We need a telescopic camera crane for rental houses that shoot drama and live events. One grip swings and tilts the arm by hand while a second person runs it in and out under power, so it has to feel weightless at any length. It should reach 10.75 m from the tilt pivot to the centre line of the camera head and carry 40 kg there, remote head and camera together. The head can go under or over the arm, must stay level by itself as the arm tilts, and turns the camera about three axes. I want at least 2.3 m/s at the camera, full-circle pan, 45° of tilt up and down with the arm closed, and 250 mm of height adjustment at the pivot.

It travels. Closed and without its head it has to fit a 5.2 m truck bed, and then roll on its own wheels through a stage door 1.25 m wide and 2.5 m high. Keep it under 1.5 t ready to shoot. It works indoors and out, and the grip must be able to hold the extended arm's direction in a 5 m/s wind without standing at it. Power is one 230 V, 16 A socket, and we have promised customers 1,700 W. The head fixing is the usual Mitchell base (152 mm face, 70 mm spigot, key), and cameras take 3/8-16 screws. An emergency stop must kill every movement but never the recording.

We'll build about twelve a year. This is a premium product: buyers pay for smoothness and uptime, so don't save money where the operator would feel it. How it's made and who supplies it is up to you.

**Design reasoning**

## What the brief asks of the structure

The payload at full reach makes 40 kg × 9.81 × 10.7 m = 4.2 kN m about the tilt pivot. Nobody holds that by hand, so the arm must balance at every length. Four cases set the sizes:

- full reach, arm level: roller loads and base width
- 50° of tilt: belts, ropes and trim screw
- running into an end stop at full speed
- swinging a loaded, extended arm into its tilt stops

## How many tubes, and what balances them

| Choice | Alternative | Why it loses |
|---|---|---|
| Four moving tubes, 2,155 mm stroke each | Three | Each stroke grows to 2,873 mm, and the closed crane from 4.6 to about 5.2 m, which leaves no room in the truck |
| Counterweight runs back as the tubes run out | Fixed tail ballast | The balance shifts by about 500 kg × 9.81 × 2.155 m = 10.6 kN m |
| Counterweight travels one stroke | Two strokes, half the mass | 4.3 m of travel; the fixed tube is 3.4 m long |
| Rollers between tubes | Plastic pads | First stage alone: about 17 kN × 0.15 = 2.6 kN of drag, above the motor's peak |
| One motor, belts and ropes | A motor in each tube | A kilogram on section 3 costs three of ballast |

The tubes move one, two, three and four strokes, so each kilogram at the nose needs four on the carriage: 160 kg for the payload, and about 500 kg with the tubes. The same ratio cancels gravity along a tilted arm. The motor then only accelerates and overcomes friction.

Twenty-two tall plates of 18 kg, plus about 105 kg of saddle and trolley, give that 500 kg. The fitted stack of seven tall and three short plates a side suits a head and camera of about 25 kg. A self-locking screw shifts the saddle by ±100 mm, which corrects about 4 kg at full reach. It pushes with 4.2 kN; the full saddle at 50° needs 3.7 kN.

## Tubes that roll inside each other

The tubes step from 280 × 240 mm down to 112 × 80 mm. Webs are 3 or 4 mm thick and corners 6 mm, because rollers and screws load the corners.

At full stroke the first stage's load rollers stand 1,160 mm apart. The payload alone puts 40 × 9.81 × 9.34 / 1.16 = 3.2 kN on the rear pair. With the tubes, I estimate up to 4.7 kN on each roller. Whether the 6 mm corners bear that beside the thin webs is still to be calculated. The rollers below each mouth and above each rear end are therefore steel; the opposite ones are laminate and set until the play is out. Hard stainless strips slide into dovetails in the extrusions, so worn ones can be replaced.

## Running out at 2.7 m/s

A 1 kW servo drives two 3.6:1 belt stages. At 3,000 rpm the main belt runs at 3,000 / 60 / 12.96 × 176 mm = 0.68 m/s, and the nose four times as fast. At the main belt it gives 3.2 N m × 12.96 × 0.92 / 28 mm = 1.36 kN, and 2.38 kN at peak. The moving masses act there like about 2,100 kg, so full speed takes at least 0.6 s.

Two main belts run side by side. Either holds the full counterweight at 50° (500 × 9.81 × sin 50° = 3.8 kN against a 5.8 kN working pull). The later stages follow on 4 mm wire ropes, two out and two back.

Sensors 250 mm before each end slow the drive. At the 2.38 kN peak it is down to creep speed after 2,100 × 0.68² / (2 × 2,380) = 0.20 m. If they fail, a 500 J shock absorber meets 485 J of motion. A motor still pushing at its peak adds up to 2.38 kN × 50 mm = 119 J, which exceeds the rating. Both absorbers must take 725 J, a fifth more than the sum of 604 J, because the moving mass is an estimate. Their fit in the 44 mm wide stop block has to be checked, and that case tested.

## Pivot, brakes and column

The weights pass outside the fork. Taper roller bearings at the tilt axis would push each fork plate outward with about 1.85 kN and bend it by 1.6 mm (357 mm free, 136 × 28 mm). Self-aligning spherical roller bearings make no such thrust.

Polyurethane buffers end the tilt at 50°. I estimate 15.5 kN from a pair, 355 mm from the pivot: 5.5 kN m into the pan post. At its 65 mm journal that is 5.5 kN m / 27,000 mm³ = 204 MPa, against a yield of at least 420 MPa. The 1 mm fillet at the journal's shoulder raises the peak about two and a half times, past yield. Its life under repeated stops must be calculated, and the fillet or journal enlarged if that falls short. Over its 13 mm of squeeze the pair absorbs only about 15.5 kN × 13 mm / 2 = 100 J; the payload alone, swung at 2.3 m/s, brings ½ × 40 × 2.3² = 106 J. Hydraulic dampers must replace the buffers: at the same force they can take up to 15.5 kN × 30 mm = 465 J and still leave 45° free. Whether that stops the whole arm, and how they fit beside the fork base, has to be worked out; a harder swing is to be tested.

The pan brake is a lined clamp round a 170 mm drum. 100 N at the lever give about 5 kN of clamping, and 2π × 0.2 × 5 kN × 85 mm = 0.53 kN m. A plunger also locks the pan every 60°.

A hand crank lifts the column 300 mm through spur gears and a self-locking Tr36 × 6 screw. For about 1 t it needs 9.8 kN × 6 mm / (2π × 0.35) / 2.67 = 10 N m.

## A base that narrows for doors

Swinging wheel arms give 735, 1,060 or 1,440 mm over the tyres. A link parallel to each arm keeps its wheel straight as the width changes. If the payload came off at full reach, the wide base would resist about 1,025 kg × 9.81 × 0.50 m = 5.0 kN m statically, against 4.2. The narrow one resists only 3.0, so it is for moving with the arm closed. Switches on the wheel arms must block run-out there. A tilt stop's 5.5 kN m briefly exceeds even the wide base's hold; how far the dolly then lifts must be settled together with the dampers. A tail freed of its payload would bring 4.2 × sin 50° = 3.2 kJ to that stop, far more than they take. Safety wires must therefore hold the head to the nose and the camera to the head.

## Keeping the camera level

A frameless motor and a 160:1 strain wave reducer give 1.8 × 160 × 0.75 = 216 N m. While the payload stays plumb it needs little of this. Turned 90° from plumb, 40 kg reaches the limit with its centre 0.55 m from the axis. The camera itself hangs 0.68 m from it, so its common centre with the head has to be worked out, and a heavy camera at those extremes tested. An absolute inclinometer finds level again after a power cut. One dowel hole in each nose cheek is a slot, so the nose fits its tube either way up. Three equal hollow-shaft actuators turn the camera.

## Making twelve a year

| Pieces | Material | Process and what it asks |
|---|---|---|
| Five tubes | 6061-T6 | Extruded; dovetails and slider rail come with the profile |
| Collar and rear cheeks | 7075-T6 | Laser-cut plate, then drilled and reamed |
| Fork base and plates, knuckles | 7075-T6 | Milled |
| Wheel arms | 6061-T6 | Milled, bush seats reamed in one pass |
| Pan post, trunnions, pins, load rollers | 42CrMo4 | Turned |
| Column | S355 | Sawn tube, welded, then honed for its bushes |
| Running strips | 301 spring stainless | Laser-cut, edges ground to 45° |
| Weight plates | S235 | Laser-cut, zinc plated |
| Belt covers, loom hangers | PA12 | Powder-sintered, no tooling |
| Electrical boxes | 5052-H32 | Laser-cut and folded |

Two dowels in separately drilled plates would often not go in. Collar cheeks, tail plates and fork plates are therefore reamed together with their mates and numbered. At twelve a year that is practical, but a spare cheek must be reamed from its own tube.

Motors, reducers, bearings, belts, wheels and safety devices are bought.

## Cables and the stop circuit

The head's loom hangs in seven loops from eight eyes, three of them on sliders. An energy chain serves the trim motor. The emergency stop orders a braked stop; 0.8 s later it removes drive power and the spring brakes close. The camera is fed ahead of the contactors and keeps recording.

## Assembly and service

The base comes first, then column, pan post and fork. The tubes nest from the largest inward. Tilt bearings are pressed onto their trunnions at the bench, and the fork plates then slide over them. The belt clamp goes in and out through a hatch in the fixed tube. Ropes are tensioned at the collars, and the rear side rollers of sections 2 to 4 are set through ports in the tubes.

Change cameras with the arm closed. With the pan brake's friction and clamping force, the tilt brake holds about 2 × 0.2 × 5 kN × 0.3 m = 0.6 kN m. That covers a 25 kg head and camera at 2.1 m (0.52), but not 40 kg (0.82), for which the arm must be propped or tied. A pin through the brake sector, 0.27 m from the pivot and so clear of the pads' track, must do this instead, at 0.82 / 0.27 = 3.0 kN.

## Check against the brief

| Target | Verdict |
|---|---|
| Reach 10.75 m | Missed by 40 mm: 10.71 m at the end switch. The nose must be 45 mm longer |
| Payload 40 kg, under or over | Run-out balance met on paper: eleven tall plates a side give the 500 kg needed. Whether six tail plates then balance the closed arm is not shown and must be calculated; sag and feel to be tested |
| Self-levelling, three-axis head | ±90° of levelling covers the tilt; accuracy to be tested |
| 2.3 m/s | 2.7 m/s by gearing; friction to be tested with the servo held to 654 W |
| Full-circle pan | Met with the arm level, whose boxes pass 1.47 m up, over wheels and jacks below 0.8 m; but not endless: the mains lead winds round the column |
| Tilt 45° | Missed in part: 50° each way, but only with the column up, the arm across the dolly and the head folded back. The column must lift higher; how far, at what cost in stiffness, and whether the longer column still passes the 2.5 m door, has to be worked out |
| Height 250 mm | Met: 300 mm |
| Truck 5.2 m | Met: 4.6 m |
| Door 1.25 × 2.5 m | Met: 1.10 × 2.20 m, narrow setting, arm in line; the jack discs and rail weight set the width |
| Under 1.5 t | Specified at 1,065 kg; a piece-by-piece estimate with full ballast reaches 1.3 t; to be weighed |
| 5 m/s wind | Estimated 245 N m against 530; to be tested |
| Indoors and out | Dry weather only: the tail roof has open vents above the servo, so rain needs a cover. The roof must be closed, and cooling through the floor's vents tested |
| 1,700 W | Missed with every load at its rating: 1.66 kW before losses is about 1.84 kW at 90% efficiency; the draw in normal use is to be measured. The amplifier must hold the servo's driving power, but not its braking, to 1,700 × 0.9 − 35 A × 24 V − 36 W = 654 W, which slows run-up |
| Mitchell base, 3/8-16 | Face, spigot diameter and camera screws as asked; key and spigot thread to be tried with customers' heads |
| Stop kills movement, not recording | By the circuit, all powered axes stop and the camera stays fed; to be tested. Pan and tilt move by hand and have only their hand brakes |
| Premium cost | Not costed |
| Uptime | Not shown: wear of ropes, strips and rollers needs an endurance run |

Weak spots remain. The trim driver on the controller board runs too hot at full current, because no vias cool its pad; it must get them. One transistor on the levelling board is near its limit, and that board's current sensing reads through the ground plane: it needs a stronger transistor, and sense tracks straight from the shunt. Several end plays and the rear rollers' side gaps are smaller than the scatter of rolled plate, so they need hand fitting.

The model below has none of these changes yet. Release waits until all of them are drawn and tested.

design.py (build123d, millimetres) builds the pieces and their assembly, and ends with product, the parts list, where each made piece names the folder of its shop programs. Its other words: bodies: what moves as one, the first standing still; joins: how the copies of a body hold; joints: a tree, each at 0 in the pose drawn; stops: copies that meet at the end of a range; loops: pins that close a linkage; couples: gears, screws, belts and cables; rolls: how it runs on the floor; cables: drawn only; order: each copy with the way it comes from, and how far; show: about six seconds of the product at work; along: threaded on before the wire is fixed; bends: pressed aside as the other moves; yearly: how many are made in a year; spec: the ratings, loads, sizes and flows of such a product; drives: what moves each axis; tools: tool points with their payload; tolerances: datums, sizes and fits that matter, by piece. Part 1 of 7:

FILE: design.py
"""Telescopic camera crane: 10.75 m reach, 40 kg payload, four moving sections."""

import math
from collections import defaultdict
from contextlib import contextmanager
from functools import cache

from build123d import *


PAN, TILT, HEAD_PAN = -22, 24.7, 42
RUN_OUT = 1530  # of each stage
STROKE, LIFT, TRIM, TILT_LIMIT, PAYLOAD_KG = 2155, 300, 100, 50, 40

SIDES = (-1, 1)
CORNERS = [(sx, sy) for sx in SIDES for sy in SIDES]
CLEARANCE = {3: 3.4, 4: 4.5, 5: 5.5, 6: 6.6, 8: 9, 10: 11, 12: 13.5, 16: 17.5}
PITCH = {3: 0.5, 4: 0.7, 5: 0.8, 6: 1, 8: 1.25, 10: 1.5, 12: 1.75, 16: 2, 20: 1.5, 24: 3, 33: 1.5}  # M20 and M33 are the fine threads of glands and shock absorbers
LEAD_IN, TIGHT = 0.5, 0.02  # of a seat: its chamfer, and the interference of a bearing
DRILL_POINT = 0.3  # of a 118 degree drill, in diameters
SNUG = TIGHT / 2  # of a bearing up to 30 bore, as k5 gives
SLIDING = 0.02  # play of an outer ring that stands still under its load, as H7 gives

# Dolly
BASE_X, BASE_Y, BASE_NOSE_X, BASE_NOSE_Y = 295, 280, 365, 205
FLOOR_Z, FLOOR_T, BLOCK_H, DECK_T = 120, 15, 155, 20
BLOCK_Z = FLOOR_Z + FLOOR_T
DECK_Z = BLOCK_Z + BLOCK_H
DECK_TOP = DECK_Z + DECK_T
BLOCK_X0, BLOCK_W, SOCKET_X, SOCKET_D, BLOCK_SCREW_X, EYE_X = 60, 60, 110, 40, 165, 250
BLOCK_Y = BASE_Y - BLOCK_W / 2
CORNER_PLATE_X, CORNER_SCREWS = 255, [(0, -35), (0, 35), (-40, 0)]
SWING_X, SWING_Y, SWING_L, SWING_W = 250, 147.5, 432, 70
SETTINGS = (0, 22, 54.5)  # 735, 1060 and 1440 over the wheels
SWING = SETTINGS[1]
INDEX_R, LOCK_R, INDEX_D = 85, 46, 12.2
PIN_D, BUSH_D, BUSH_L, BUSH_FLANGE = 25, 32, 25, 2
END_PLAY, PIN_PROUD = 0.4, 0.2  # of a pivot; its screw tightens on the pin's end, not on the jaw
PIN_L = DECK_TOP - FLOOR_Z + PIN_PROUD
ARM_Z = (BLOCK_Z + BUSH_FLANGE + END_PLAY, DECK_Z - BUSH_FLANGE)
ARM_TIP_Z = (150, 270)
KNUCKLE_R, KNUCKLE_Y, KNUCKLE_Z = 62, (42, 70), (118, 308)
STEER = (-2, 78)  # of a knuckle on its arm
LINK_AT, LINK_T, LINK_EYE_D, LINK_SLEEVE_D, LINK_PLAY = (40, -85), 12, 42, 24, 0.4  # each steering link lies so far beside its wheel arm
LINK_Z, STEERING_ARM_SCREWS, TILLER_X = FLOOR_Z - LINK_T, [(s * 40, 56) for s in SIDES], (85, 130)
TYRE_R, TYRE_W, TYRE_Y, RIM_R = 250, 140, 150, 127
HUB_Y, HUB_D, HUB_FLANGE_T, WHEEL_PCD, AXLE_PCD = (100, 190), 80, 20, 112, 66
BRAKE_R, BRAKE_SCREW_L = 85, 100
JACK_Y, JACK_BODY_D, JACK_PIN_Y, JACK_PIN_D, JACK_Z = 298, 64, 235, 12, (75, 587)
DISC_D, DISC_T, POST_D, POST_Z, DISC_PCD = 210, 15, 40, (497, 745), 26
BRACKET_W, STRUT_FOOT, STRUT_HEAD = 50, (510, 310), (165, 1178)
BRACKET_TOP_X, BRACKET_BOTTOM_X = (290, 340), (205, 340)
ROCKER_X = BRACKET_BOTTOM_X[1]
STRUT_D, STRUT_TUBE_L, ROD_END_W, FORK_BELOW = 35, 279, 21, 27

# Column
COLUMN_D, COLUMN_WALL, COLUMN_TOP, FOOT_W, FOOT_T = 210, 8, 1190, 380, 15
COLUMN_Z = DECK_TOP + FOOT_T
FOOT_SCREWS = [(sx * a, sy * b) for a, b in ((165, 70), (70, 165)) for sx, sy in CORNERS]
GUSSET_R, GUSSET_T, LOW_LUG_Z = 242, 10, 898
GUIDE_Z, GUIDE_L, GUIDE_ROWS, GUIDE_SUNK = (800, 1030), 160, (20, 120), 2.5
CLAMP_Z, CLAMP_ANGLES, KEY_ANGLE, BOSS_D, BOSS_R = 975, (-45, 195), 90, 30, (98, 116)
INNER_STOCK, INNER_D, INNER_BORE, INNER_Z, KEY_SLOT_DEPTH = 170, 169.8, 150, (480, 1250), 5
NUT_PLATE_T, NUT_PCD, THRUST_PCD = 30, 72, 108
KEY_PIN_D, KEY_W, KEY_TIP_R, KEY_BOSS_D, KEY_PCD = 25, 16, 81, 50, 38
LIFT_NUT_Z, STOP_COLLAR_D, STOP_COLLAR_L, COLLAR_PIN_D = (INNER_Z[0] - 23, INNER_Z[0] + 47), 55, 30, 12
STOP_COLLAR_Z = (LIFT_NUT_Z[0] - STOP_COLLAR_L / 2, LIFT_NUT_Z[1] + LIFT + STOP_COLLAR_L / 2)
GEAR_MODULE, GEAR_TEETH, GEAR_BACKLASH, GEAR_Z, GEAR_W, LIFT_LEAD = 3, (48, 42, 18), 0.15, 258, 25, 6
IDLER_X = GEAR_MODULE * (GEAR_TEETH[0] + GEAR_TEETH[1]) / 2
CRANK_X = IDLER_X + GEAR_MODULE * (GEAR_TEETH[1] + GEAR_TEETH[2]) / 2
CRANK_HOUSING_D, CRANK_BORE, CRANK_HOUSING_H, CRANK_TOP, CRANK_HEX_L, CRANK_PCD = 64, 26, 130, 550, 30, 46

# Fulcrum
PIVOT_Z, DRUM_TOP, FORK_Z, FORK_R, FORK_Y = 1770, 1300, (1322, 1440), 68, (150, 178)
POST_SCREW_Z, POST_TOP, PAN_BEARING_Z, PAN_CAP_PCD, PAN_LID_PCD, PAN_LID_D = 1225, 1425, (1322, 1402), 42, 114, 128
POST_SHOULDER_D, PAN_SPACER_D, PAN_SHOULDER_BORE = 75, 73, 90  # each bears on one ring of a pan bearing
POST_ROOT_R, POST_SHOULDER_R = 5, 1  # the smaller one lies inside the corner of the cone
FORK_SCREWS, FORK_DOWELS = [(x, z) for x in (-45, 0, 45) for z in (1378, 1413)], [(s * 45, 1345) for s in SIDES]
PAN_LOCK_Z, PAN_LOCK_Y, PAN_LOCK_STROKE, PAN_LOCK_SEAT, PAN_LOCK_SCREWS = 1228, (88, 140), 11, 1262, [(s * 41, 122) for s in SIDES]
RING_PCD, PAN_DRUM_D, PAN_CLAMP_D, PAN_CLAMP_Z, LINING_T = 135, 170, 206, (1256, 1286), 3
PAN_CLAMP_TURN, PAN_SLIT_W, PAN_EAR_Y, PAN_STUD_X, PAN_LEVER_Y = -17, 8, 36, 115, -166  # the slit's direction, and places across and along it
PAN_TAB_X, PAN_TAB_Y, PAN_BRAKE_SINK, PAN_BRAKE_SCREWS = 50, (-140, -104), 6, [(x, -122) for x in (-34, 0, 34)]
READ_HEAD_SCREWS, ANVIL_SCREWS = [(-14, 120), (14, 120)], [(-15, -108), (15, -108)]
CAP_PCD, STUB_PCD, TILT_ENCODER_PCD = 80, 68, 42
TRUNNION_SHOULDER_D, CAP_SPIGOT_BORE = 36, 56  # each bears on one ring of the tilt bearing, clear of its seal
SECTOR_R, SECTOR_T, TILT_BRAKE_R, ANVIL_W, PAD_D, PAD_L = 322, 6, 300, 50, 30, 18
BUFFER_D, BUFFER_L, BUFFER_GIVE, BUFFER_X, BUFFER_Y = 50, 40, 13, 355, 95
BUFFER_BLOCK_X, BUFFER_SINK, BUFFER_SCREWS = 122, 34, [(s * 13, FORK_Z[0] + 16) for s in SIDES]
CRADLE_X, CRADLE_T, CRADLE_FLOOR_T = 130, 15, 20
CRADLE_FLOOR_X = (-90, -30, 30, 90)

# Boom: tube 0 is the fixed one; x runs from the pivot to the tail
HALF_W = [120 - 20 * k for k in range(5)]
HALF_H = [140 - 21 * k for k in range(5)]
WEB, CHORD, CHORD_W = (4, 3, 3, 3, 3), 6, 26
STAGGER, REAR_STAGGER = 120, 175
MOUTH = [-1325 - STAGGER * k for k in range(5)]  # closed
REAR = [2080] + [1905 - REAR_STAGGER * k for k in range(4)]
LIP_W, LIP_T = 16, 10
PAD_Y, PAD_T = 54, 9  # thick strips for the screws in the top of the fixed tube
STRIP_L, STRIP_W, STRIP_T, STRIP_IN, STRIP_LAND = 2400, 16, 1.5, 14, 0.3
DOVETAIL_H, DOVETAIL_W, STRIP_PLAY = 1.2, 2.6, 0.2  # lips of the extrusions, which hold the strips by their bevelled edges
STRIP_X, STRIP_HOLE_X, ROOF_STRIP_IN, ROOF_STRIP_END = 2, STRIP_L - 10, 16.5, 65
RAIL_IN, RAIL_NECK, RAIL_HEAD = 46, 3, 9  # T rail of the loom sliders
COLLAR_T, COLLAR_BACK, COLLAR_SCREW_X, CHORD_SCREW_IN = 12, 45, (12, 33), 18
COLLAR_DOWEL_X = sum(COLLAR_SCREW_X) / 2
ROLLER_D, AXLE_D, ROLLER_BEARING_W, MOUTH_AXLE_D, REAR_AXLE_D = 50, 17, 14, 22, 25
# The rollers that carry the boom's overhang, below each mouth and above each rear end, are steel
LOAD_ROLLER_D, JOURNAL_D, LOAD_BEARING_W, LOAD_AXLE_D = 64, 25, 16, 32
LOWER_ROLLER_D = (100, LOAD_ROLLER_D, LOAD_ROLLER_D, LOAD_ROLLER_D)
ROLLER_PLAY, ROLLER_SET, SET_SLOPE = 0.3, 1.5, 20  # the upper mouth and lower rear axles and the side rollers are set so far each way
ROPE_Z, ROPE_STEP, ROPE_D, ROPE_GAP, SHEAVE_R = (40, 25, 10, -5), 15, 4, 11, 36
REAR_SHEAVE_R, GROOVE_R, SHEAVE_RIM = (None, SHEAVE_R, SHEAVE_R, 30), 2.15, 3  # section 3 has room only for smaller ones, whose ropes carry least
SPIGOT_D, SPIGOT_L = 12, 9  # of a sheave's pin
ROPE_HOLE_D, FERRULE_T, STOP_SLEEVE_L = 8.5, 2, 14  # a rope's swaged ends pass through the holes
TONGUE_T, SHEAVE_X = 15, 42
SIDE_ROLLER_D, SIDE_ROLLER_UP, SIDE_ROLLER_X, SIDE_ROLLER_IN = 52, 11, (-29, 91), (16, 22)  # at the mouth and the rear end; they run on the thick corners
REAR_CHEEK_T, REAR_CHEEK_IN, REAR_ROLLER_X, REAR_ROLLER_OUT, REAR_SCREW_X = 12, 58, 34, 10.5, (-48, -30, -12)
STUD_HOLE_L = 14  # of a side roller in a collar
HUB_LUG_H, KEY_PORT_D, SETTING_RUN_OUT = 20, 8.5, 2000  # at this run-out the rear side rollers stand at the ports in the tube round them
DECK_SCREW_X, DECK_BAR_X = (-40, -14), (22, 58)
HANGER_UP, HANGER_SCREW_X, LOOM_D, EYE_L = 45, (-38, -14), 14, 20
LOOM_OUT, SLIDER_OUT = 75, 121  # eyes of hangers and sliders, beside their tube: the legs of the loom hang side by side when the boom is closed
SLIDER_X, SLIDER_L, SLIDER_DECK_Z, SLIDER_ROLLER_D, SLIDER_ROLLER_X = 34, 62, (9, 16), 16, 22
SLIDER_SHARE = (None, 0.5, 0.5, 0.7)  # of the section's run-out that lies ahead of its slider; near full reach the loom draws the last one further forward
WINDOW_D, WINDOW_PITCH, PANE_T = 45, 130, 3
WINDOWS = [(1530 + WINDOW_PITCH * n, 85) for n in range(4)] + [(1465 + WINDOW_PITCH * n, 25) for n in range(4)]
PORT_D, PORTS = 40, [(310 + 95 * n, 27) for n in range(3)]  # in the sides of section 1, for greasing the ropes
SIGHT_D, SIGHT_HOLES = 30, [(-1150 + 55 * n, 18) for n in range(4)]
SIGHT_SCREWS = [(-1180 + 128 * n, z) for n in range(4) for z in (-10, 66)]
SCALE_L, SCALE_W, SCALE_STEP, SCALE_X, TICK_Y = 2200, 12, 25, 60, 1.5  # a tick for each 100 of reach
TIE_BLOCK_X, TIE_BLOCK_H, TIE_SCREW_X = (-610, -520), 49, (-598, -578, -558)
LEDGE_X, LEDGE_Z = (-600, 1380), 62
LEDGE_SCREWS = [(x, LEDGE_Z) for x in (-570, -190, 190, 580, 970, 1350)]
RIB_Z, RIB_W, RIB_T = -10, 16, 10  # inside the fixed tube, for the screws of the cradle
RIB_SCREWS, CRADLE_SCREWS = ([(x, z) for x in (-112, -62, 62, 112)] for z in (RIB_Z, CHORD_SCREW_IN - HALF_H[0]))
SPOT_FACE = 1

# Telescope drive
MAIN_TEETH, MAIN_PITCH, CLAMP_BED_T, IDLER_PULLEY_X = 22, 8, 5, -700
MAIN_W, MAIN_Y = 25, 13.5  # two belts side by side; either one holds the full counterweight at full tilt
MAIN_SPAN = 2 * MAIN_Y + MAIN_W
MAIN_R = MAIN_TEETH * MAIN_PITCH / math.tau
BELT_BED, BELT_BACK = round(MAIN_R - 0.7, 1), round(MAIN_R + 1.5, 1)
MAIN_Z = HALF_H[1] + CLAMP_BED_T + BELT_BACK
SMALL_TEETH, LARGE_TEETH, STAGE_PITCH, STAGE_CENTRES = 20, 72, 5, 113  # 3.6 of the 475 belt is left for its tensioner
STAGE_W = {-1: 25, 1: 50}  # the first stage on the near side, the second on the far side
STAGE_RATIO = LARGE_TEETH / SMALL_TEETH
STAGE_R, STAGE_BELT_T = [n * STAGE_PITCH / math.tau - 0.57 for n in (SMALL_TEETH, LARGE_TEETH)], 1.7
DRIVE_X, JACK_SHAFT_Z, MOTOR_Z, MOTOR_PCD = 2170, MAIN_Z - STAGE_CENTRES, MAIN_Z - 2 * STAGE_CENTRES, 90
MOTOR_NM, MOTOR_PEAK_NM, BELT_EFFICIENCY = 3.2, 5.6, 0.92  # the amplifier limits the peak to what the belts' teeth bear
BELT_PULL = 1000 * STAGE_RATIO**2 * BELT_EFFICIENCY / MAIN_R  # N for each N m of the motor
TAIL_T, TAIL_X, TAIL_TOP, END_T = 15, (1985, 2243), 222, 12
TAIL_Y = HALF_W[0] + TAIL_T
PULLEY_IN = TAIL_Y + 3.5
TAIL_SCREWS, TAIL_DOWELS = ([(x, s * (HALF_H[0] - 20)) for x in xs for s in SIDES] for xs in ((2028, 2048, 2068), (2005,)))
END_SCREW_Z, ROOF_SCREW_X, NIP_SCREW_Z = (-110, 0, 100, 200), (2105, 2225), (160, 195)
TENSIONER_D, TENSIONER_AT, TENSIONER_THROW = 32, (39, 45), 3  # from the small pulley
COVER_X, COVER_DEPTH = (2086, TAIL_X[1] + END_T), {s: width + 19 for s, width in STAGE_W.items()}
COVER_SCREWS = [(DRIVE_X + s * 58, z) for s in SIDES for z in (-126, 208)]
COVER_HOLE_D = 4.8  # ISO 273 coarse for M4, as the covers are printed
CLAMP_X, CLAMP_SCREW_Y, CLAMP_W, CLAMP_T, CLAMP_GROOVE = REAR[1] - 70, 32, 82, 8, 3.5
CLAMP_L, JOINT_L = 120, 200  # on section 1, and on the trolley, where the ends of the belts meet
INNER_CLAMP_SCREWS, OUTER_CLAMP_SCREWS, END_CLAMP_SCREWS = ([(sx * x, sy * CLAMP_SCREW_Y) for sx, sy in CORNERS] for x in (14, 46, 84))
CLAMP_SCREWS = INNER_CLAMP_SCREWS + OUTER_CLAMP_SCREWS
BED_SCREWS = [(0, s * CLAMP_SCREW_Y) for s in SIDES]  # they hold bed and backing while the clamp is off
CATCH_X, CATCH_T = (CLAMP_X + CLAMP_L / 2 + 5, CLAMP_X - STROKE - CLAMP_L / 2 - 5), 12  # M10 pins that end the travel of the belt clamp
CATCH_PINS, CATCH_SCREWS = [(0, s * 33) for s in SIDES], [(0, s * 66) for s in SIDES]
BOX_X, BOX_HALF_W, BOX_TOP, BOX_WALL, BOX_FOOT, BOX_FOOT_T = (-775, -430), 46, 248, 6, 76, 5
BOX_SCREWS = [(x, s * 66) for x in (-745, -600, -455) for s in SIDES]
BOX_END_T, BUFFER_PLATE_T, TENSION_Y, IDLER_AXLE_D = 10, 20, 54, 20
SHOCK_D, SHOCK_Z, SHOCK_L = 33, 218, 80

# Counterweight: x from the middle of the plates
CARRIAGE_X = -425  # closed
TRACK_X, TRACK_W, TRACK_T, TRACK_Y = (-730, 1975), 26, 3, 120
BEAM_X, BEAM_T, BEAM_Z, WHEEL_X = 220, 15, (92, 230), 170
BEAM_Y = HALF_W[0] + LIP_W + 1
WHEEL_Z = HALF_H[0] + TRACK_T + ROLLER_D / 2
HOOK_D, HOOK_PLAY = 40, 0.6
HOOK_Z = HALF_H[0] - LIP_T - HOOK_PLAY - HOOK_D / 2
CROSS_X, CROSS_Z, CROSS_SCREWS = (95, 143), (MAIN_Z + BELT_BACK + CLAMP_BED_T, 252), [(107, 208), (131, 208)]
GUIDE_SCREW_X, GUIDE_H, GUIDE_BLOCK_L, GUIDE_HOLES = range(-210, 211, 60), 28, 60, 13
GUIDE_BLOCK_X = BEAM_X - TRIM - GUIDE_BLOCK_L / 2  # the blocks meet the stops on the beams' ends
TRIM_STOP_T, TRIM_STOP_SCREW_Z = 12, (182, 207)
GUIDE_Y = BEAM_Y + BEAM_T / 2
TRIM_Y, TRIM_Z, TRIM_LEAD, TRIM_NUT_X, TRIM_PCD, TRIM_NUT_PCD = 80, 224, 4, (-70, -40), 40, 38
TRIM_NM, TRIM_PEAK_NM, TRIM_RPM = 7.5, 8.7, 45
TRIM_PUSH = 1000 * 0.36 * math.tau / TRIM_LEAD  # N for each N m, after the screw's losses
BRIDGE_Z, BRIDGE_T = BEAM_Z[1] + GUIDE_H, 20
HOUSING_Y, HOUSING_T = 265, 25  # housings and bridge are steel, and part of the ballast
WEIGHT_W, WEIGHT_T, WEIGHT_Z, SHORT_TOP = 310, 15, (-230, BRIDGE_Z + BRIDGE_T), 172
TALL_COUNT, SHORT_COUNT, GRIP_Z = 7, 3, 67
FULL_COUNT = 11  # eleven tall plates a side balance the rated payload; they pass 31 inside the slide weight and 49 inside the rail
PEG_Z, PEG_D, PEG_SEAT, PEG_L = -46, 25, 18, FULL_COUNT * WEIGHT_T + 5
WEIGHT_STUD_Z, WEIGHT_STUD_D, WEIGHT_STUD_L, KNOB_D, KNOB_H = 140, 24, 220, 84, 45
BRIDGE_SCREW_X, KNEE_X, KNEE_T, KNEE_SCREW_Y, KNEE_SCREW_Z = (-90, 0, 90), 140, 15, (195, 245), (165, 225)
STOP_X = CARRIAGE_X + STROKE + CROSS_X[1] + SHOCK_L
STOP_Y, STOP_T, STOP_FOOT_X, STOP_FOOT_T = -70, 40, (-32, 112), 14
BRAKING = 250  # the slow-down sensors see the vane from so far before each end; the motor is down to creep speed in 185
VANE_X, VANE_W, VANE_T = (CROSS_X[1] - BRAKING - 20, CROSS_X[1]), 36, 3
VANE_SCREWS = [(x, STOP_Y) for x, _ in CROSS_SCREWS]
SENSOR_X = (CARRIAGE_X + VANE_X[0] + BRAKING, CARRIAGE_X + STROKE + VANE_X[1] - BRAKING)
STOP_SCREWS = [(STOP_X + x, STOP_Y + s * 11) for x in (-19, 72, 99) for s in SIDES]
SENSOR_SCREWS = [(s * 26, 0) for s in SIDES]
END_TRIP, END_SWITCH_Y, END_SWITCH_H, END_SWITCH_SCREWS = 3, 70, 10, [(0, s * 13) for s in SIDES]  # the end switches trip so far before the catch pins
FLAG_X, FLAG_W, FLAG_Z = (CROSS_X[0], CROSS_X[0] + 30), 15, (HALF_H[0] + END_SWITCH_H + 3, CROSS_Z[0])
FLAG_SCREWS = [(x, END_SWITCH_Y) for x in (FLAG_X[0] + 8, FLAG_X[1] - 8)]
END_SWITCH_X = (CARRIAGE_X + FLAG_X[0] + END_TRIP, CARRIAGE_X + STROKE + FLAG_X[1] - END_TRIP)
CONDUIT_X, CONDUIT_Y, CONDUIT_SIZE = (-260, 2060), 99.5, (12, 10)  # for the leads of the sensors
CHAIN_W, CHAIN_H, CHAIN_R, CHAIN_Y, CHAIN_END_L, CHAIN_END_SCREWS = 24, 15, 60, -175, 40, [(8, s * 5.5) for s in SIDES]
CHAIN_FIXED_X, CHAIN_MOVING_X, CHAIN_BEND_X = 520, -130, 165  # the moving end is on the trolley
TROUGH_Z, TROUGH_WALL, TROUGH_WALL_H = (70, 74), 3, 18
TROUGH_HOLE_D = 5  # wide for M4, as the row is long
CHAIN_ARM_TOP = TROUGH_Z[1] + 2 * CHAIN_R
CHAIN_ARM_SCREWS = [(CHAIN_MOVING_X + x, CHAIN_ARM_TOP - 7) for x in (-13, -1)]
CROSS_CLIP = (CROSS_X[1] - 10, 8)

# Rails, tail weights, boxes
RAIL_D, RAIL_WALL, RAIL_Y, RAIL_CLAMP_H = 32, 2, 520, 24.5
RAIL_X, RAIL_Z = (-810, TAIL_X[1] + END_T + RAIL_CLAMP_H), -HALF_H[0] - RAIL_CLAMP_H
RAIL_R = 2.5 * RAIL_D
HOOP_X, HOOP_TOP, HOOP_Y = 2170, 410, 300
RAIL_CLAMP_Y, RAIL_CLAMP_SCREW = HALF_W[0] - CHORD_SCREW_IN, 26
RAIL_WEIGHT_X, RAIL_WEIGHT_L = -80, 205
RAIL_WEIGHT_SCREWS = [(x, s * 28) for x in (-80, 80) for s in SIDES]
TAIL_WEIGHT_W, TAIL_WEIGHT_Z, TAIL_COUNT, TAIL_GRIP_Z = 280, (-125, 318), 5, 170
TAIL_PEG_Z, TAIL_STUD_Z, TAIL_STUD_L = 108, -10, 160

SHEET_T, SHEET_R, CASE_FLANGE, GROMMET_D, SMALL_GROMMET_D = 2, 2, 22, 36, 18
VENT_SIZE = (125, 75)
CONTROL_X, CONTROL_SIZE = 1675, (350, 280, 160)
POWER_X, POWER_SIZE = 1972, (210, 330, 160)
PENDANT_AT = (-115, -188)

# Levelling nose: x from the end of section 4
LEVEL_X, LEVEL_Z, NOSE_TIP, NOSE_CHEEK_T = -295, -165, -365, 10
DRUM_D, DRUM_HALF, DRUM_COLLAR_D, DRUM_PCD = 156, 80, 184, 170
NOSE_SLOT_L = 7  # for the upper dowel of each cheek, so that the nose fits its tube either way up
NOSE_LID_X, NOSE_END_Z, FIN_DEPTH = (-330, -190, -50), (-45, 15), 8
CHEEK_Y, CHEEK_T, CHEEK_R, MOUNT_DROP, MOUNT_T = 85, 10, 70, 150, 12
MOUNT_SCREW_X = (-60, -20, 20, 60)
LEVEL_RATIO, REDUCER_PCD, OUTPUT_PCD = 160, 125, 62
LEVEL_NM, LEVEL_PEAK_NM, LEVEL_GAIN = 1.8, 2.4, 0.75 * LEVEL_RATIO  # after the reducer's losses
BULKHEAD_PCD, BRAKE_PCD, BOARD_PCD, END_CAP_PCD = 104, 56, 86, 142
INCLINOMETER_Z, INCLINOMETER_SCREWS = -45, [(s * 19, 0) for s in SIDES]
MITCHELL_D, MITCHELL_SPIGOT, MITCHELL_PITCH, MITCHELL_KEY_R = 152, 70, 2, 60  # Mitchell base

# Remote head: z from the mount face
ACTUATOR_D, ACTUATOR_L, ACTUATOR_PCD, FLANGE_PCD, PILOT_D, PILOT_L = 100, 62, 88, 48, 30, 3
HEAD_FLANGE_T, HEAD_ARM_W, HEAD_ARM_X, HEAD_ARM_H, HEAD_TILT_Z, HEAD_BOTTOM = 24, 130, (230, 290), 64, -527, -610
HEAD_ARM_Z = -HEAD_FLANGE_T - ACTUATOR_L
HEAD_ELBOW_Z = HEAD_ARM_Z - HEAD_ARM_H
ELBOW_SCREWS, ELBOW_DOWELS = ([(x, s * 45) for x in xs for s in SIDES] for xs in ((242, 272), (257,)))
ELBOW_POSITION = 0.02  # the zone of each dowel hole
TOP_COVER_SCREWS = [(x, s * 58) for x in (10, 110, 210) for s in SIDES]
SIDE_COVER_SCREWS = [(s * 58, z) for z in (-190, -325, -460, -595) for s in SIDES]
TILT_PLATE_X, TILT_PLATE_T, ROLL_Y, ROLL_PLATE_T, PLATFORM_Z = HEAD_ARM_X[0] - ACTUATOR_L, 15, 215, 12, -150
BACK_SCREW_Z, PLATFORM_SCREW_X, CAMERA_SCREW_Y, ROD_X = (-35, 0, 35), (-45, -15, 15, 45), (0, 60), 30

AL, AL_SHEET, AL_PROFILE, AL_HARD = "aluminium 6061-T6", "aluminium 5052-H32", "aluminium 6063-T6", "aluminium 7075-T6"
S235, S355, C45, ALLOY = "mild steel S235", "structural steel S355", "steel C45", "alloy steel 42CrMo4"
STAINLESS, HARD_STRIP = "stainless steel 304", "stainless spring steel 301"
ACETAL, NYLON, LAMINATE = "acetal (POM)", "PA12", "phenolic laminate"
BLACK, BLUE, GREY, ZINC = "#17171a paint", "#27338f paint", "#b9bdb8 paint", "zinc steel"
ANODISED, RED = "#17171a anodised aluminium", "#9c1f24 anodised aluminium"


# ---------------------------------------------------------------- Features
WAYS = {"+X": (1, 0, 0), "-X": (-1, 0, 0), "+Y": (0, 1, 0), "-Y": (0, -1, 0), "+Z": (0, 0, 1), "-Z": (0, 0, -1)}
UP = (Align.CENTER, Align.CENTER, Align.MIN)
DOWN = (Align.CENTER, Align.CENTER, Align.MAX)
CUT = Mode.SUBTRACT


def facing(way, x=0, y=0, z=0):
    """A place whose z axis points that way."""
    return Plane((x, y, z), x_dir=(0, 1, 0) if way[1] == "X" else (1, 0, 0), z_dir=WAYS[way]).location


def spots(way, level, points):
    """Places on the face that looks that way; points are the two other coordinates."""
    axis = "XYZ".index(way[1])
    return [facing(way, *p[:axis], level, *p[axis:]) for p in points]


def toward(side, axis):
    return "-+"[side > 0] + axis


def polar(radius, degrees, centre=(0, 0)):
    return centre[0] + radius * math.cos(math.radians(degrees)), centre[1] + radius * math.sin(math.radians(degrees))


def circle(pcd, count, start=0, centre=(0, 0)):
    return [polar(pcd / 2, start + 360 * n / count, centre) for n in range(count)]


def radial(radius, z, angles):
    return [Rot(0, 0, a) * facing("+X", radius, 0, z) for a in angles]


def plan(z=0):
    return Plane.XY.offset(z)


def elevation(y=0):
    """Sketch in x and z; extrudes toward -y."""
    return Plane.XZ.offset(-y)


def section(x=0):
    return Plane.YZ.offset(x)


def outline(*corners, mode=Mode.ADD):
    """A polygon in the open sketch; a third number rounds its corner."""
    points = [Vector(*c[:2]) for c in corners]
    if sum(a.cross(b).Z for a, b in zip(points, points[1:] + points[:1])) < 0:
        corners, points = corners[::-1], points[::-1]
    face = Face(Wire.make_polygon(points))
    for corner, point in zip(corners, points):
        if len(corner) > 2 and corner[2]:
            face = face.fillet_2d(corner[2], [face.vertices().sort_by_distance(point)[0]])
    add(face, mode=mode)


def rect(u0, u1, v0, v1, radius=0, mode=Mode.ADD):
    outline((u0, v0, radius), (u1, v0, radius), (u1, v1, radius), (u0, v1, radius), mode=mode)


def mirrored(*half):
    """A whole outline from its half at u > 0."""
    return [*half, *[(-c[0], *c[1:]) for c in half[::-1]]]


def discs(diameter, points, mode=Mode.ADD):
    with Locations(*points):
        Circle(diameter / 2, mode=mode)


def arc_slot(radius, start, end, width, centre=(0, 0), mode=Mode.ADD):
    arc = Edge.make_three_point_arc(*[polar(radius, a, centre) for a in (start, (start + end) / 2, end)])
    SlotArc(arc, width, mode=mode)


def turned(*profile, mode=Mode.ADD):
    """Revolves (diameter, z) corners about z; a third number chamfers its corner."""
    points = [Vector(c[0] / 2, c[1]) for c in profile]
    corners = []
    for n, (corner, point) in enumerate(zip(profile, points)):
        sides = (points[n - 1], points[(n + 1) % len(points)])
        corners += [point + (q - point).normalized() * corner[2] for q in sides] if len(corner) > 2 else [point]
    with BuildSketch(Plane.XZ) as half:
        outline(*[(p.X, p.Y) for p in corners])
    revolve(half.sketch, Axis.Z, mode=mode)


def sleeve(bore, outside, z0, z1, edge=0):
    edges = (edge,) if edge else ()
    inner = edges if bore else ()
    turned((bore, z0, *inner), (outside, z0, *edges), (outside, z1, *edges), (bore, z1, *inner))


def hexagon(flats, z0, z1, mode=Mode.ADD):
    with BuildSketch(plan(z0)) as face:
        RegularPolygon(flats / 2, 6, major_radius=False)
    extrude(face.sketch, z1 - z0, mode=mode)


def drilled(diameter, depth, places, kind="drill", mouth=0):
    """kind tells the shop how to make it: drill, flat, tap, fit, or dowel (reamed, and ending in the drill's point); mouth: the diameter of a 90 degree countersink."""
    with Locations(*places):
        Cylinder(diameter / 2, depth, align=DOWN, mode=CUT)
        if mouth:
            Cone(diameter / 2, mouth / 2, (mouth - diameter) / 2, align=DOWN, mode=CUT)
        if kind == "dowel":
            with Locations((0, 0, -depth)):
                Cone(0, diameter / 2, DRILL_POINT * diameter, align=DOWN, mode=CUT)


def tapped(size, depth, places):
    drilled(size, depth, places, "tap")


def cleared(size, depth, places):
    drilled(CLEARANCE[size], depth, places)


def countersunk(size, depth, places, below=0):
    drilled(CLEARANCE[size], depth, places, mouth=2.24 * size + 2 * below)


def counterbored(size, depth, sink, places):
    cleared(size, depth, places)
    drilled({3: 6.5, 4: 8, 5: 10, 6: 11, 8: 15, 10: 18, 12: 20}[size], sink, places, "flat")


def bored(diameter, depth, places):
    """A fitting bore with its lead-in."""
    drilled(diameter, depth, places, "fit", diameter + 2 * LEAD_IN)


def bored_through(diameter, top, bottom):
    """A fitting bore that is reamed in one pass, with a lead-in at each end."""
    bored(diameter, (top.position - bottom.position).length, [top])
    drilled(diameter - 1, 1, [bottom], mouth=diameter + 2 * LEAD_IN)


def key_seat(width, length, places):
    """A DIN 6885 key seat along the x of each place."""
    for place in places:
        with BuildSketch(Plane(place)) as seat:
            SlotOverall(length, width)
        extrude(seat.sketch, -KEY_SEAT[width], mode=CUT)


def keyway_top(bore, width):
    return bore / 2 + KEY_HEIGHT[width] - KEY_SEAT[width] + 0.3


def keyway(bore, width, z0, z1):
    with BuildSketch(plan(z0)) as way:
        rect(0, keyway_top(bore, width), -width / 2, width / 2)
    extrude(way.sketch, z1 - z0, mode=CUT)


KEY_HEIGHT, KEY_SEAT = {5: 5, 6: 6, 8: 7}, {5: 3, 6: 3.5, 8: 4}
TOP = [Location()]

# ---------------------------------------------------------------- Parts list
PIECES = {}


def made(name, material, finish=ANODISED, **words):
    PIECES[name] = {"folder": name.lower().replace(" ", "_"), "material": material, "finish": finish, **words}
    return cache


def bought(name, what, finish="steel", material="steel", **words):
    PIECES[name] = {"bought": what, "finish": finish, "material": material, **words}
    return cache


def threads(size, depth, places, male=False, pitch=None):
    return [{"male": male, "d": size, "pitch": pitch or PITCH[size], "from": list(p.position), "to": list((p * Pos(0, 0, -depth)).position)} for p in places]


# ---------------------------------------------------------------- Standard parts
# Screws and studs that are neither set by hand nor have a lock nut go in with medium thread locker
def standard(name, what, finish="steel"):
    PIECES[name] = {"bought": what, "finish": finish}
    return name


def cap(size, length):
    return standard(f"Cap screw M{size}x{length}", f"ISO4762 M{size}x{length}")


def button(size, length):
    return standard(f"Button screw M{size}x{length}", f"ISO7380 M{size}x{length}")


def sunk(size, length):
    return standard(f"Countersunk screw M{size}x{length}", f"ISO10642 M{size}x{length}")


def bolt(size, length):
    return standard(f"Hexagon bolt M{size}x{length}", f"ISO4017 M{size}x{length}")


def grub(size, length):
    return standard(f"Set screw M{size}x{length}", f"ISO4026 M{size}x{length}", "blackened steel")


def stud(size, length):
    return standard(f"Stud M{size}x{length}", f"ROD M{size}x{length}")


def thin_nut(size):
    return standard(f"Thin nut M{size}", f"ISO4035 M{size}")


def lock_nut(size):
    return standard(f"Lock nut M{size}", f"ISO10511 M{size}")


def dowel(size, length):
    return standard(f"Dowel {size}x{length}", f"ISO2338 {size}x{length}")


def wide_washer(size):
    bought(f"Wide washer M{size}", f"large washer ISO 7093 for M{size}")
    return f"Wide washer M{size}"


def circlip(shaft):
    bought(f"Circlip {shaft}", f"circlip DIN 471 for a {shaft} shaft", "blackened steel", "spring steel", flexible=True)
    return f"Circlip {shaft}"


def key(width, length):
    bought(f"Key {width}x{length}", f"parallel key DIN 6885 A {width} x {KEY_HEIGHT[width]} x {length}")
    return f"Key {width}x{length}"


HEAD_D = {3: 5.5, 4: 7, 5: 8.5, 6: 10, 8: 13, 10: 16, 12: 18, 16: 24}
HEX_KEY = {3: 2.5, 4: 3, 5: 4, 6: 5, 8: 6, 10: 8, 12: 10, 16: 14}
FLATS = {4: 7, 8: 13, 12: 18, 16: 24, 24: 36}
WIDE_WASHER = {6: (6.4, 18, 1.6), 8: (8.4, 24, 2), 10: (10.5, 30, 2.5), 12: (13, 37, 3)}
CIRCLIP = {14: (13.4, 18, 1), 17: (16.2, 22, 1), 25: (23.9, 30, 1.2), 35: (33, 42, 1.5)}


@cache
def make_cap_screw(size, length):
    with BuildPart() as p:
        turned((0, -length), (size, -length), (size, 0), (HEAD_D[size], 0), (HEAD_D[size], size), (0, size))
        hexagon(HEX_KEY[size], 0.45 * size, size, CUT)
    return p.part


@cache
def make_button_screw(size, length):
    head, high = {3: 5.7, 4: 7.6, 5: 9.5, 6: 10.5, 8: 14, 10: 17.5}[size], 0.55 * size
    with BuildPart() as p:
        turned((0, -length), (size, -length), (size, 0), (head, 0), (head, 0.15 * high), (0.9 * head, 0.4 * high), (0.8 * size, high), (0, high))
        hexagon(0.6 * size, 0.4 * high, high, CUT)
    return p.part


@cache
def make_countersunk_screw(size, length):
    with BuildPart() as p:
        turned((0, -length), (size, -length), (size, -0.62 * size), (2.24 * size, 0), (0, 0))
        hexagon(0.62 * size, -0.44 * size, 0, CUT)
    return p.part


@cache
def make_hexagon_bolt(size, length):
    with BuildPart() as p:
        Cylinder(size / 2, length, align=DOWN)
        hexagon(FLATS[size], 0, 0.625 * size)
    return p.part


@cache
def make_set_screw(size, length):
    with BuildPart() as p:
        turned((0, -length), (size, -length, 0.6), (size, 0), (0, 0))
        hexagon(size / 2, -size / 2, 0, CUT)
    return p.part


@cache
def make_stud(size, length):
    with BuildPart() as p:
        Cylinder(size / 2, length, align=DOWN)
    return p.part


@cache
def make_dowel(size, length):
    with BuildPart() as p:
        sleeve(0, size, 0, length, size / 10)
    return p.part


@cache
def make_thin_nut(size):
    with BuildPart() as p:
        hexagon(FLATS[size], 0, size / 2)
        Hole(size / 2)
    return p.part


@cache
def make_lock_nut(size):
    flats, (nut, height) = FLATS[size], {4: (3.2, 5), 8: (6.8, 9.2)}[size]
    with BuildPart() as p:
        hexagon(flats, 0, nut)
        turned((0, nut), (0.94 * flats, nut), (0.8 * flats, height), (0, height))
        Hole(size / 2)
    return p.part


@cache
def make_wide_washer(size):
    bore, outside, thick = WIDE_WASHER[size]
    with BuildPart() as p:
        sleeve(bore, outside, 0, thick)
    return p.part


@cache
def make_circlip(shaft):
    groove, outside, thick = CIRCLIP[shaft]
    with BuildPart() as p:
        with BuildSketch():
            Circle(outside / 2)
            Circle(groove / 2, mode=CUT)
            rect(0, outside, -1.5, 1.5, mode=CUT)
        extrude(amount=thick)
    return p.part


@cache
def make_key(width, length):
    with BuildPart() as p:
        with BuildSketch(plan(-KEY_SEAT[width])):
            SlotOverall(length, width)
        extrude(amount=KEY_HEIGHT[width])
    return p.part

BEARINGS = {
    "Wheel": ("sealed ball bearing 6007-2RS 35 x 62 x 14", 35, 62, 14),
    "Thrust": ("taper roller bearing 32006 30 x 55 x 17", 30, 55, 17),
    "Pan": ("sealed taper roller bearing 32013 65 x 100 x 23", 65, 100, 23),  # the pair takes the moment of the tilt buffers
    "Roller": ("double-row ball bearing 3003-2RS 17 x 35 x 14", 17, 35, 14),
    "Load": ("double-row ball bearing 3005-2RS 25 x 47 x 16", 25, 47, 16),
    "Pivot": ("sealed ball bearing 6006-2RS 30 x 55 x 13", 30, 55, 13),
    "Tilt": ("sealed spherical roller bearing BS2-2206-2RS 30 x 62 x 25", 30, 62, 25),  # self-aligning, and puts no thrust on the fork plates
    "Sheave": ("sealed ball bearing 6005-2RS 25 x 47 x 12", 25, 47, 12),
    "Shaft": ("sealed ball bearing 6304-2RS 20 x 52 x 15", 20, 52, 15),
    "Rotor": ("BEARING 6002", 15, 32, 9),
    "Cheek": ("BEARING 6805", 25, 37, 7),
}
for kind, (what, *_) in BEARINGS.items():
    bought(f"{kind} inner ring", what)
    bought(f"{kind} outer ring", what)


@cache
def make_ring(kind, outer):
    _, bore, outside, width = BEARINGS[kind]
    split, edge, race = round(bore + 0.32 * (outside - bore), 1), 0.3 if bore < 20 else 1, (width / 3, 2 * width / 3)
    d, play = (outside, 0.06) if outer else (bore, 0)
    with BuildPart() as p:
        turned((d, 0, edge), (d, width, edge), (split + play, width), (split + play, race[1] + play / 2), (split + play + 2, race[1] + play / 2),
               (split + play + 2, race[0] - play / 2), (split + play, race[0] - play / 2), (split + play, 0))
    return p.part


def flanged_bush(bore, outside, length, flange):
    with BuildPart() as p:
        turned((bore, -length), (outside + 2 * TIGHT, -length, LEAD_IN), (outside + 2 * TIGHT, 0), (flange, 0), (flange, BUSH_FLANGE), (bore, BUSH_FLANGE))
    return p.part


@bought("Pivot bush", "flanged sintered bronze bush 25 x 32 x 27", "bronze", "sintered bronze")
def make_pivot_bush():
    return flanged_bush(PIN_D, BUSH_D, BUSH_L, 39)


@bought("Gear bush", "flanged sintered bronze bush 20 x 26 x 27", "bronze", "sintered bronze")
def make_gear_bush():
    return flanged_bush(20, 26, BUSH_L, 32)


def star_grip(diameter, z0, z1):
    with BuildSketch(plan(z0)) as star:
        Circle(diameter / 2)
        discs(0.36 * diameter, circle(1.14 * diameter, 6), CUT)
    extrude(star.sketch, z1 - z0)


# Length and rise of the stem: the tilt lever lies 35 inside the counterweight, the pan lever outside the fork and the strut lugs
LEVERS, LEVER_THREAD_L, LEVER_NUT_L = {"Brake lever": (125, 10), "Pan lever": (125, 15)}, 25, 20


def lever_stem(name, share=0):
    reach, rise = LEVERS[name]
    return Pos(0, 0, 10) * Rot(0, 90 - rise, 0) * Pos(0, 0, share * reach)


def stem_thread(name):
    return threads(8, 12, [lever_stem(name, 1)], male=True)


def lever(name):
    turned((0, 0), (34, 0), (34, 18), (22, 26), (0, 26))
    with Locations(lever_stem(name)):
        Cylinder(4, LEVERS[name][0], align=UP)


@bought("Brake lever", "tension lever M12 x 25 with M8 stem", threads=threads(12, LEVER_THREAD_L, TOP, male=True) + stem_thread("Brake lever"))
def make_brake_lever():
    with BuildPart() as p:
        lever("Brake lever")
        Cylinder(6, LEVER_THREAD_L, align=DOWN)
    return p.part


@bought("Pan lever", "tension lever, tapped M12, with M8 stem", threads=threads(12, LEVER_NUT_L, [facing("-Z")]) + stem_thread("Pan lever"))
def make_pan_lever():
    with BuildPart() as p:
        lever("Pan lever")
        tapped(12, LEVER_NUT_L, [facing("-Z")])
    return p.part


@bought("Lever ball", "ball knob DIN 319 28, M8", "black plastic", "bakelite", threads=threads(8, 15, TOP))
def make_lever_ball():
    with BuildPart() as p:
        Sphere(14)
        drilled(8, 15, TOP)
    return p.part


# ---------------------------------------------------------------- Dolly
def heading(sx, sy, swing):
    return sy * swing if sx > 0 else 180 - sy * swing


PIVOTS = [(sx * SWING_X, sy * SWING_Y) for sx, sy in CORNERS]
BLOCK_SCREWS = [(sx * BLOCK_SCREW_X, sy * BLOCK_Y) for sx, sy in CORNERS]
EYES = [(sx * EYE_X, sy * (BLOCK_Y + 5)) for sx, sy in CORNERS]
BRACKET_TOP_SCREWS = [(s * x, 0) for s in SIDES for x in BRACKET_TOP_X]
BRACKET_BOTTOM_SCREWS = [(s * x, 0) for s in SIDES for x in BRACKET_BOTTOM_X]
CRANK_SCREWS = circle(CRANK_PCD, 3, 60)


def base_outline():
    outline(*mirrored((BASE_X, -BASE_Y, 20), (BASE_NOSE_X, -BASE_NOSE_Y, 20), (BASE_NOSE_X, BASE_NOSE_Y, 20), (BASE_X, BASE_Y, 20)))


@made("Base floor", AL, BLACK)
def make_base_floor():
    with BuildPart() as p:
        with BuildSketch():
            base_outline()
            rect(-150, 150, -170, 170, 50, CUT)  # service opening
            for (sx, sy), pivot in zip(CORNERS, PIVOTS):
                arc_slot(INDEX_R, heading(sx, sy, SETTINGS[0]), heading(sx, sy, SETTINGS[2]), HEAD_D[10] + 0.4, pivot, CUT)
        extrude(amount=FLOOR_T)
        bored(PIN_D, FLOOR_T, spots("+Z", FLOOR_T, PIVOTS))
        cleared(12, FLOOR_T, spots("+Z", FLOOR_T, BLOCK_SCREWS + EYES + BRACKET_BOTTOM_SCREWS))
    return p.part


@made("Base deck", AL, BLACK)
def make_base_deck():
    index = [polar(INDEX_R, heading(sx, sy, a), pivot) for (sx, sy), pivot in zip(CORNERS, PIVOTS) for a in SETTINGS]
    with BuildPart() as p:
        with BuildSketch():
            base_outline()
            Circle(82, mode=CUT)  # the lift wheel passes
            discs(33, [(CRANK_X, 0)], CUT)
        extrude(amount=DECK_T)
        bored(PIN_D, DECK_T, spots("+Z", DECK_T, PIVOTS))
        drilled(SOCKET_D + 1, DECK_T, spots("+Z", DECK_T, [(sx * SOCKET_X, sy * BLOCK_Y) for sx, sy in CORNERS]))
        drilled(INDEX_D, DECK_T, spots("+Z", DECK_T, index))
        cleared(12, DECK_T, spots("+Z", DECK_T, BLOCK_SCREWS + EYES + BRACKET_TOP_SCREWS))
        tapped(12, DECK_T, spots("+Z", DECK_T, FOOT_SCREWS))
        tapped(16, DECK_T, spots("+Z", DECK_T, [(IDLER_X, 0)]))
        countersunk(6, DECK_T, spots("-Z", 0, [(CRANK_X + x, y) for x, y in CRANK_SCREWS]))
    return p.part


@made("Side block", AL)
def make_side_block():
    y = BLOCK_W / 2
    with BuildPart() as p:
        with BuildSketch():
            outline((BLOCK_X0, -y, 12), (252, -y, 3), (290, y - 6, 3), (290, y, 3), (BLOCK_X0, y, 12))
        extrude(amount=BLOCK_H / 2, both=True)
        drilled(SOCKET_D, BLOCK_H, [facing("+Z", SOCKET_X, 0, BLOCK_H / 2)])  # socket for a push bar
        for s in SIDES:
            tapped(12, 30, spots(toward(s, "Z"), s * BLOCK_H / 2, [(BLOCK_SCREW_X, 0), (EYE_X, 5)]))
        tapped(10, y, [facing("+Y", SOCKET_X, y, 0)])
        tapped(10, 18, spots("+Y", y, [(CORNER_PLATE_X + x, z) for x, z in CORNER_SCREWS]))
    return p.part


@made("Corner plate", S235, BLACK)
def make_corner_plate():
    with BuildPart() as p:
        with BuildSketch():
            rect(-56, 32, (5 - BLOCK_H) / 2, (BLOCK_H - 5) / 2, 6)
        extrude(amount=5)
        cleared(10, 5, spots("+Z", 5, CORNER_SCREWS))
    return p.part


@bought("Socket lever", "clamping lever M10 x 16", threads=threads(10, 16, TOP, male=True))
def make_socket_lever():
    with BuildPart() as p:
        turned((0, -16), (10, -16), (10, 0), (22, 0), (22, 30, 3), (0, 30))
        with BuildSketch(plan(20)):
            outline((0, -9), (78, -6, 5), (78, 6, 5), (0, 9))
        extrude(amount=8)
    return p.part


def eye_bolt(length):
    with BuildPart() as p:
        turned((0, -length), (12, -length), (12, 0), (30, 0), (26, 9), (0, 9))
        with Locations(facing("+Y", 0, 0, 28)):
            Torus(21, 6)
    return p.part


@bought("Eye bolt", "long-shank eye bolt M12 x 40", threads=threads(12, 40, TOP, male=True))
def make_eye_bolt():
    return eye_bolt(40)


@bought("Tie eye", "eye bolt DIN 580 M12", threads=threads(12, 20.5, TOP, male=True))
def make_tie_eye():
    return eye_bolt(20.5)


@made("Strut bracket", AL)
def make_strut_bracket():
    x, z = STRUT_FOOT
    with BuildPart() as p:
        with BuildSketch(elevation()):
            outline((180, BLOCK_Z), (BASE_NOSE_X, BLOCK_Z), (x - 60, z - 40, 30), (x + 30, z - 30, 26), (x + 30, z + 28, 26), (x - 30, z + 28, 20),
                    (x - 70, z, 20), (380, z, 4), (380, DECK_Z, 11), (265, DECK_Z), (265, 238, 12), (180, 238))
        extrude(amount=BRACKET_W / 2, both=True)
        with BuildSketch(plan(z - FORK_BELOW)):
            rect(x - 50, x + 50, -ROD_END_W / 2 - 0.1, ROD_END_W / 2 + 0.1, 9)
        extrude(amount=75, mode=CUT)
        drilled(16.5, BRACKET_W / 2, [facing("-Y", x, -BRACKET_W / 2, z)])
        tapped(16, BRACKET_W / 2, [facing("+Y", x, BRACKET_W / 2, z)])
        tapped(12, 28, spots("+Z", DECK_Z, [(u, 0) for u in BRACKET_TOP_X]) + spots("-Z", BLOCK_Z, [(u, 0) for u in BRACKET_BOTTOM_X]))
    return p.part


@made("Wheel arm", AL)
def make_wheel_arm():
    (z0, z1), (t0, t1), r = ARM_Z, ARM_TIP_Z, SWING_W / 2
    with BuildPart() as p:
        with BuildSketch(elevation()):
            outline((-r, z0), (135, z0, 20), (200, t0, 20), (SWING_L + r, t0), (SWING_L + r, t1), (200, t1, 20), (135, z1, 20), (-r, z1))
        extrude(amount=r, both=True)
        with BuildSketch(plan(z0)):
            with Locations((SWING_L / 2, 0)):
                SlotCenterToCenter(SWING_L, SWING_W)
        extrude(amount=z1 - z0, mode=Mode.INTERSECT)
        for s in SIDES:
            with BuildSketch(elevation(s * r)):
                rect(115, SWING_L - 75, t0 + 18, t1 - 18, 20)
            extrude(amount=s * 15, mode=CUT)
        for x, low, high in ((0, z0, z1), (SWING_L, t0, t1)):
            bored_through(BUSH_D, facing("+Z", x, 0, high), facing("-Z", x, 0, low))
        drilled(INDEX_D, 35, [facing("+Z", INDEX_R, 0, z1), facing("+Z", SWING_L - LOCK_R, 0, t1)])
        tapped(10, 24, [facing("-Z", INDEX_R, 0, z0)])
        tapped(8, 24, [facing("-Z", SWING_L - LOCK_R, 0, t0)])
    return p.part


@made("Pivot pin", ALLOY, "blackened steel")
def make_pivot_pin():
    with BuildPart() as p:
        turned((0, -PIN_L), (PIN_D - 0.04, -PIN_L, 1), (PIN_D - 0.04, 0), (40, 0), (40, 5, 1), (0, 5))
        tapped(10, 22, [facing("-Z", 0, 0, -PIN_L)])
    return p.part


@bought("Index pin", "locking pin 12 x 50 with pull ring")
def make_index_pin():
    with BuildPart() as p:
        turned((0, -50), (12, -50, 1), (12, 0), (20, 0), (20, 34), (0, 34))
        with Locations(facing("+X", 0, 0, 50)):
            Torus(19, 2.5)
    return p.part


@bought("Steering pin", "locking pin 12 x 65 with mushroom knob", "#a3202a plastic")
def make_steering_pin():
    with BuildPart() as p:
        turned((0, -65), (12, -65, 1), (12, 0), (20, 0), (20, 62), (66, 70), (66, 84), (44, 98), (0, 102))
    return p.part


AXLE_SCREWS = circle(AXLE_PCD, 4, 45)


@made("Knuckle", AL_HARD)
def make_knuckle():
    (z0, z1), (y0, y1), r = KNUCKLE_Z, KNUCKLE_Y, KNUCKLE_R
    low, high, ear = ARM_TIP_Z[0] - BUSH_FLANGE, ARM_TIP_Z[1] + BUSH_FLANGE + END_PLAY, TYRE_R + BRAKE_R + 18
    with BuildPart() as p:
        with BuildSketch(section()):
            outline((-r, z0), (y1, z0), (y1, ear), (y0, ear), (y0, z1, 9), (-r, z1), (-r, high), (y0, high, 9), (y0, low, 9), (-r, low))
        extrude(amount=r, both=True)
        with BuildSketch(plan(z0)):
            outline((-r, -r, r - 2), (r, -r, r - 2), (r, y1), (-r, y1))
        extrude(amount=ear - z0, mode=Mode.INTERSECT)
        with BuildSketch(plan(z0)):
            for sx in SIDES:
                arc_slot(LOCK_R, heading(sx, -1, STEER[0]), heading(sx, -1, STEER[1]), HEAD_D[8] + 0.4)
        extrude(amount=low - z0, mode=CUT)
        bored_through(PIN_D, facing("+Z", 0, 0, z1), facing("-Z", 0, 0, z0))
        drilled(INDEX_D, z1 - high, spots("+Z", z1, [polar(LOCK_R, heading(sx, -1, a)) for sx in SIDES for a in SETTINGS]))
        bored(35, 20, [facing("+Y", 0, y1, TYRE_R)])
        tapped(10, 20, spots("+Y", y1, [(x, TYRE_R + z) for x, z in circle(AXLE_PCD, 4, 45)]))
        tapped(16, y1 - y0, [facing("+Y", 0, y1, TYRE_R + BRAKE_R)])
        tapped(10, 24, spots("-Z", z0, STEERING_ARM_SCREWS))
    return p.part


STEERING_ARM_T = KNUCKLE_Z[0] - LINK_Z
ROCKER_PINS = [(SWING_X + LINK_AT[0] - ROCKER_X, s * (SWING_Y + LINK_AT[1])) for s in SIDES]


@made("Steering arm", AL_HARD)
def make_steering_arm():
    """Under the knuckle. A plug-in tiller, which is taken off for shooting, drops into the two holes of its lug."""
    (x, y), web, lug, r = LINK_AT, KNUCKLE_Y[1], TILLER_X[1] + 22, LINK_EYE_D / 2 + 1
    with BuildPart() as p:
        with BuildSketch():
            outline((-58, web, 8), (58, web, 8), (70, r, 20), (lug, r, r - 1), (lug, -r, r - 1), (70, -r, 20), (x + r, y - r, 20), (x - r + 4, y - r, 20), (-58, 20, 30))
            Circle(17, mode=CUT)
        extrude(amount=STEERING_ARM_T / 2, both=True)
        cleared(10, STEERING_ARM_T, spots("+Z", STEERING_ARM_T / 2, STEERING_ARM_SCREWS))
        drilled(16.5, STEERING_ARM_T, spots("+Z", STEERING_ARM_T / 2, [(u, 0) for u in TILLER_X]))
        tapped(12, STEERING_ARM_T, spots("+Z", STEERING_ARM_T / 2, [LINK_AT]))
    return p.part


@made("Steering rocker", AL_HARD)
def make_steering_rocker():
    """Ties the two links of an axle together, so that both wheels turn the same way, the inner one further."""
    x, y = ROCKER_PINS[1]
    half = [(26, 20, 20), (x + 12, y + 22.5, 15), (x - 22, y + 22.5, 20)]
    with BuildPart() as p:
        with BuildSketch():
            outline(*half, *[(c[0], -c[1], c[2]) for c in half[::-1]])
        extrude(amount=LINK_T)
        bored(LINK_SLEEVE_D, LINK_T, [Pos(0, 0, LINK_T)])
        tapped(12, LINK_T, spots("+Z", LINK_T, ROCKER_PINS))
    return p.part


@made("Steering link", AL_HARD)
def make_steering_link():
    """As long as the wheel arm and parallel to it: the wheel stays straight while the arm is swung to another track."""
    eyes = [(0, 0), (SWING_L, 0)]
    with BuildPart() as p:
        with BuildSketch() as bar:
            rect(0, SWING_L, -12, 12)
            discs(LINK_EYE_D, eyes)
            fillet([v for v in bar.vertices() if abs(v.Y) > 1], 20)
        extrude(amount=LINK_T)
        bored(LINK_SLEEVE_D, LINK_T, spots("+Z", LINK_T, eyes))
    return p.part


@made("Link sleeve", "phosphor bronze", "bronze")
def make_link_sleeve():
    return spacer(12, LINK_SLEEVE_D - 0.06, LINK_T + LINK_PLAY)


@made("Stub axle", ALLOY, "blackened steel")
def make_stub_axle():
    """z is the distance from the kingpin."""
    web, (h0, h1), seat = KNUCKLE_Y[1], HUB_Y, 35 + TIGHT
    with BuildPart() as p:
        turned((0, web - 18), (34.97, web - 18, 1), (34.97, web), (90, web, LEAD_IN), (90, web + 12, 1), (43, web + 12), (43, h0), (seat, h0), (seat, h1),
               (33, h1), (33, h1 + 1.6), (seat, h1 + 1.6), (seat, h1 + 10, 1), (29.96, h1 + 10), (29.96, 270, 1), (0, 270))
        cleared(10, 12, spots("+Z", web + 12, AXLE_SCREWS))
        drilled(JACK_PIN_D, 30, [facing("+X", 15, 0, JACK_PIN_Y)], "fit")
    return p.part


WHEEL_BOLTS = circle(WHEEL_PCD, 5, 90)


@made("Hub", AL)
def make_hub():
    (h0, h1), seat = HUB_Y, 62 - TIGHT
    with BuildPart() as p:
        turned((seat, h0, LEAD_IN), (HUB_D, h0, 1), (HUB_D, TYRE_Y - HUB_FLANGE_T), (200, TYRE_Y - HUB_FLANGE_T, 1), (200, TYRE_Y, 1), (HUB_D, TYRE_Y), (HUB_D, h1, 1),
               (seat, h1, LEAD_IN), (seat, h1 - 14), (54, h1 - 14), (54, h0 + 14), (seat, h0 + 14))
        tapped(12, HUB_FLANGE_T, spots("+Z", TYRE_Y, WHEEL_BOLTS))
    return p.part


WHEEL = "pneumatic wheel 5.00-10 8 PR on a split rim, 5 x 112"
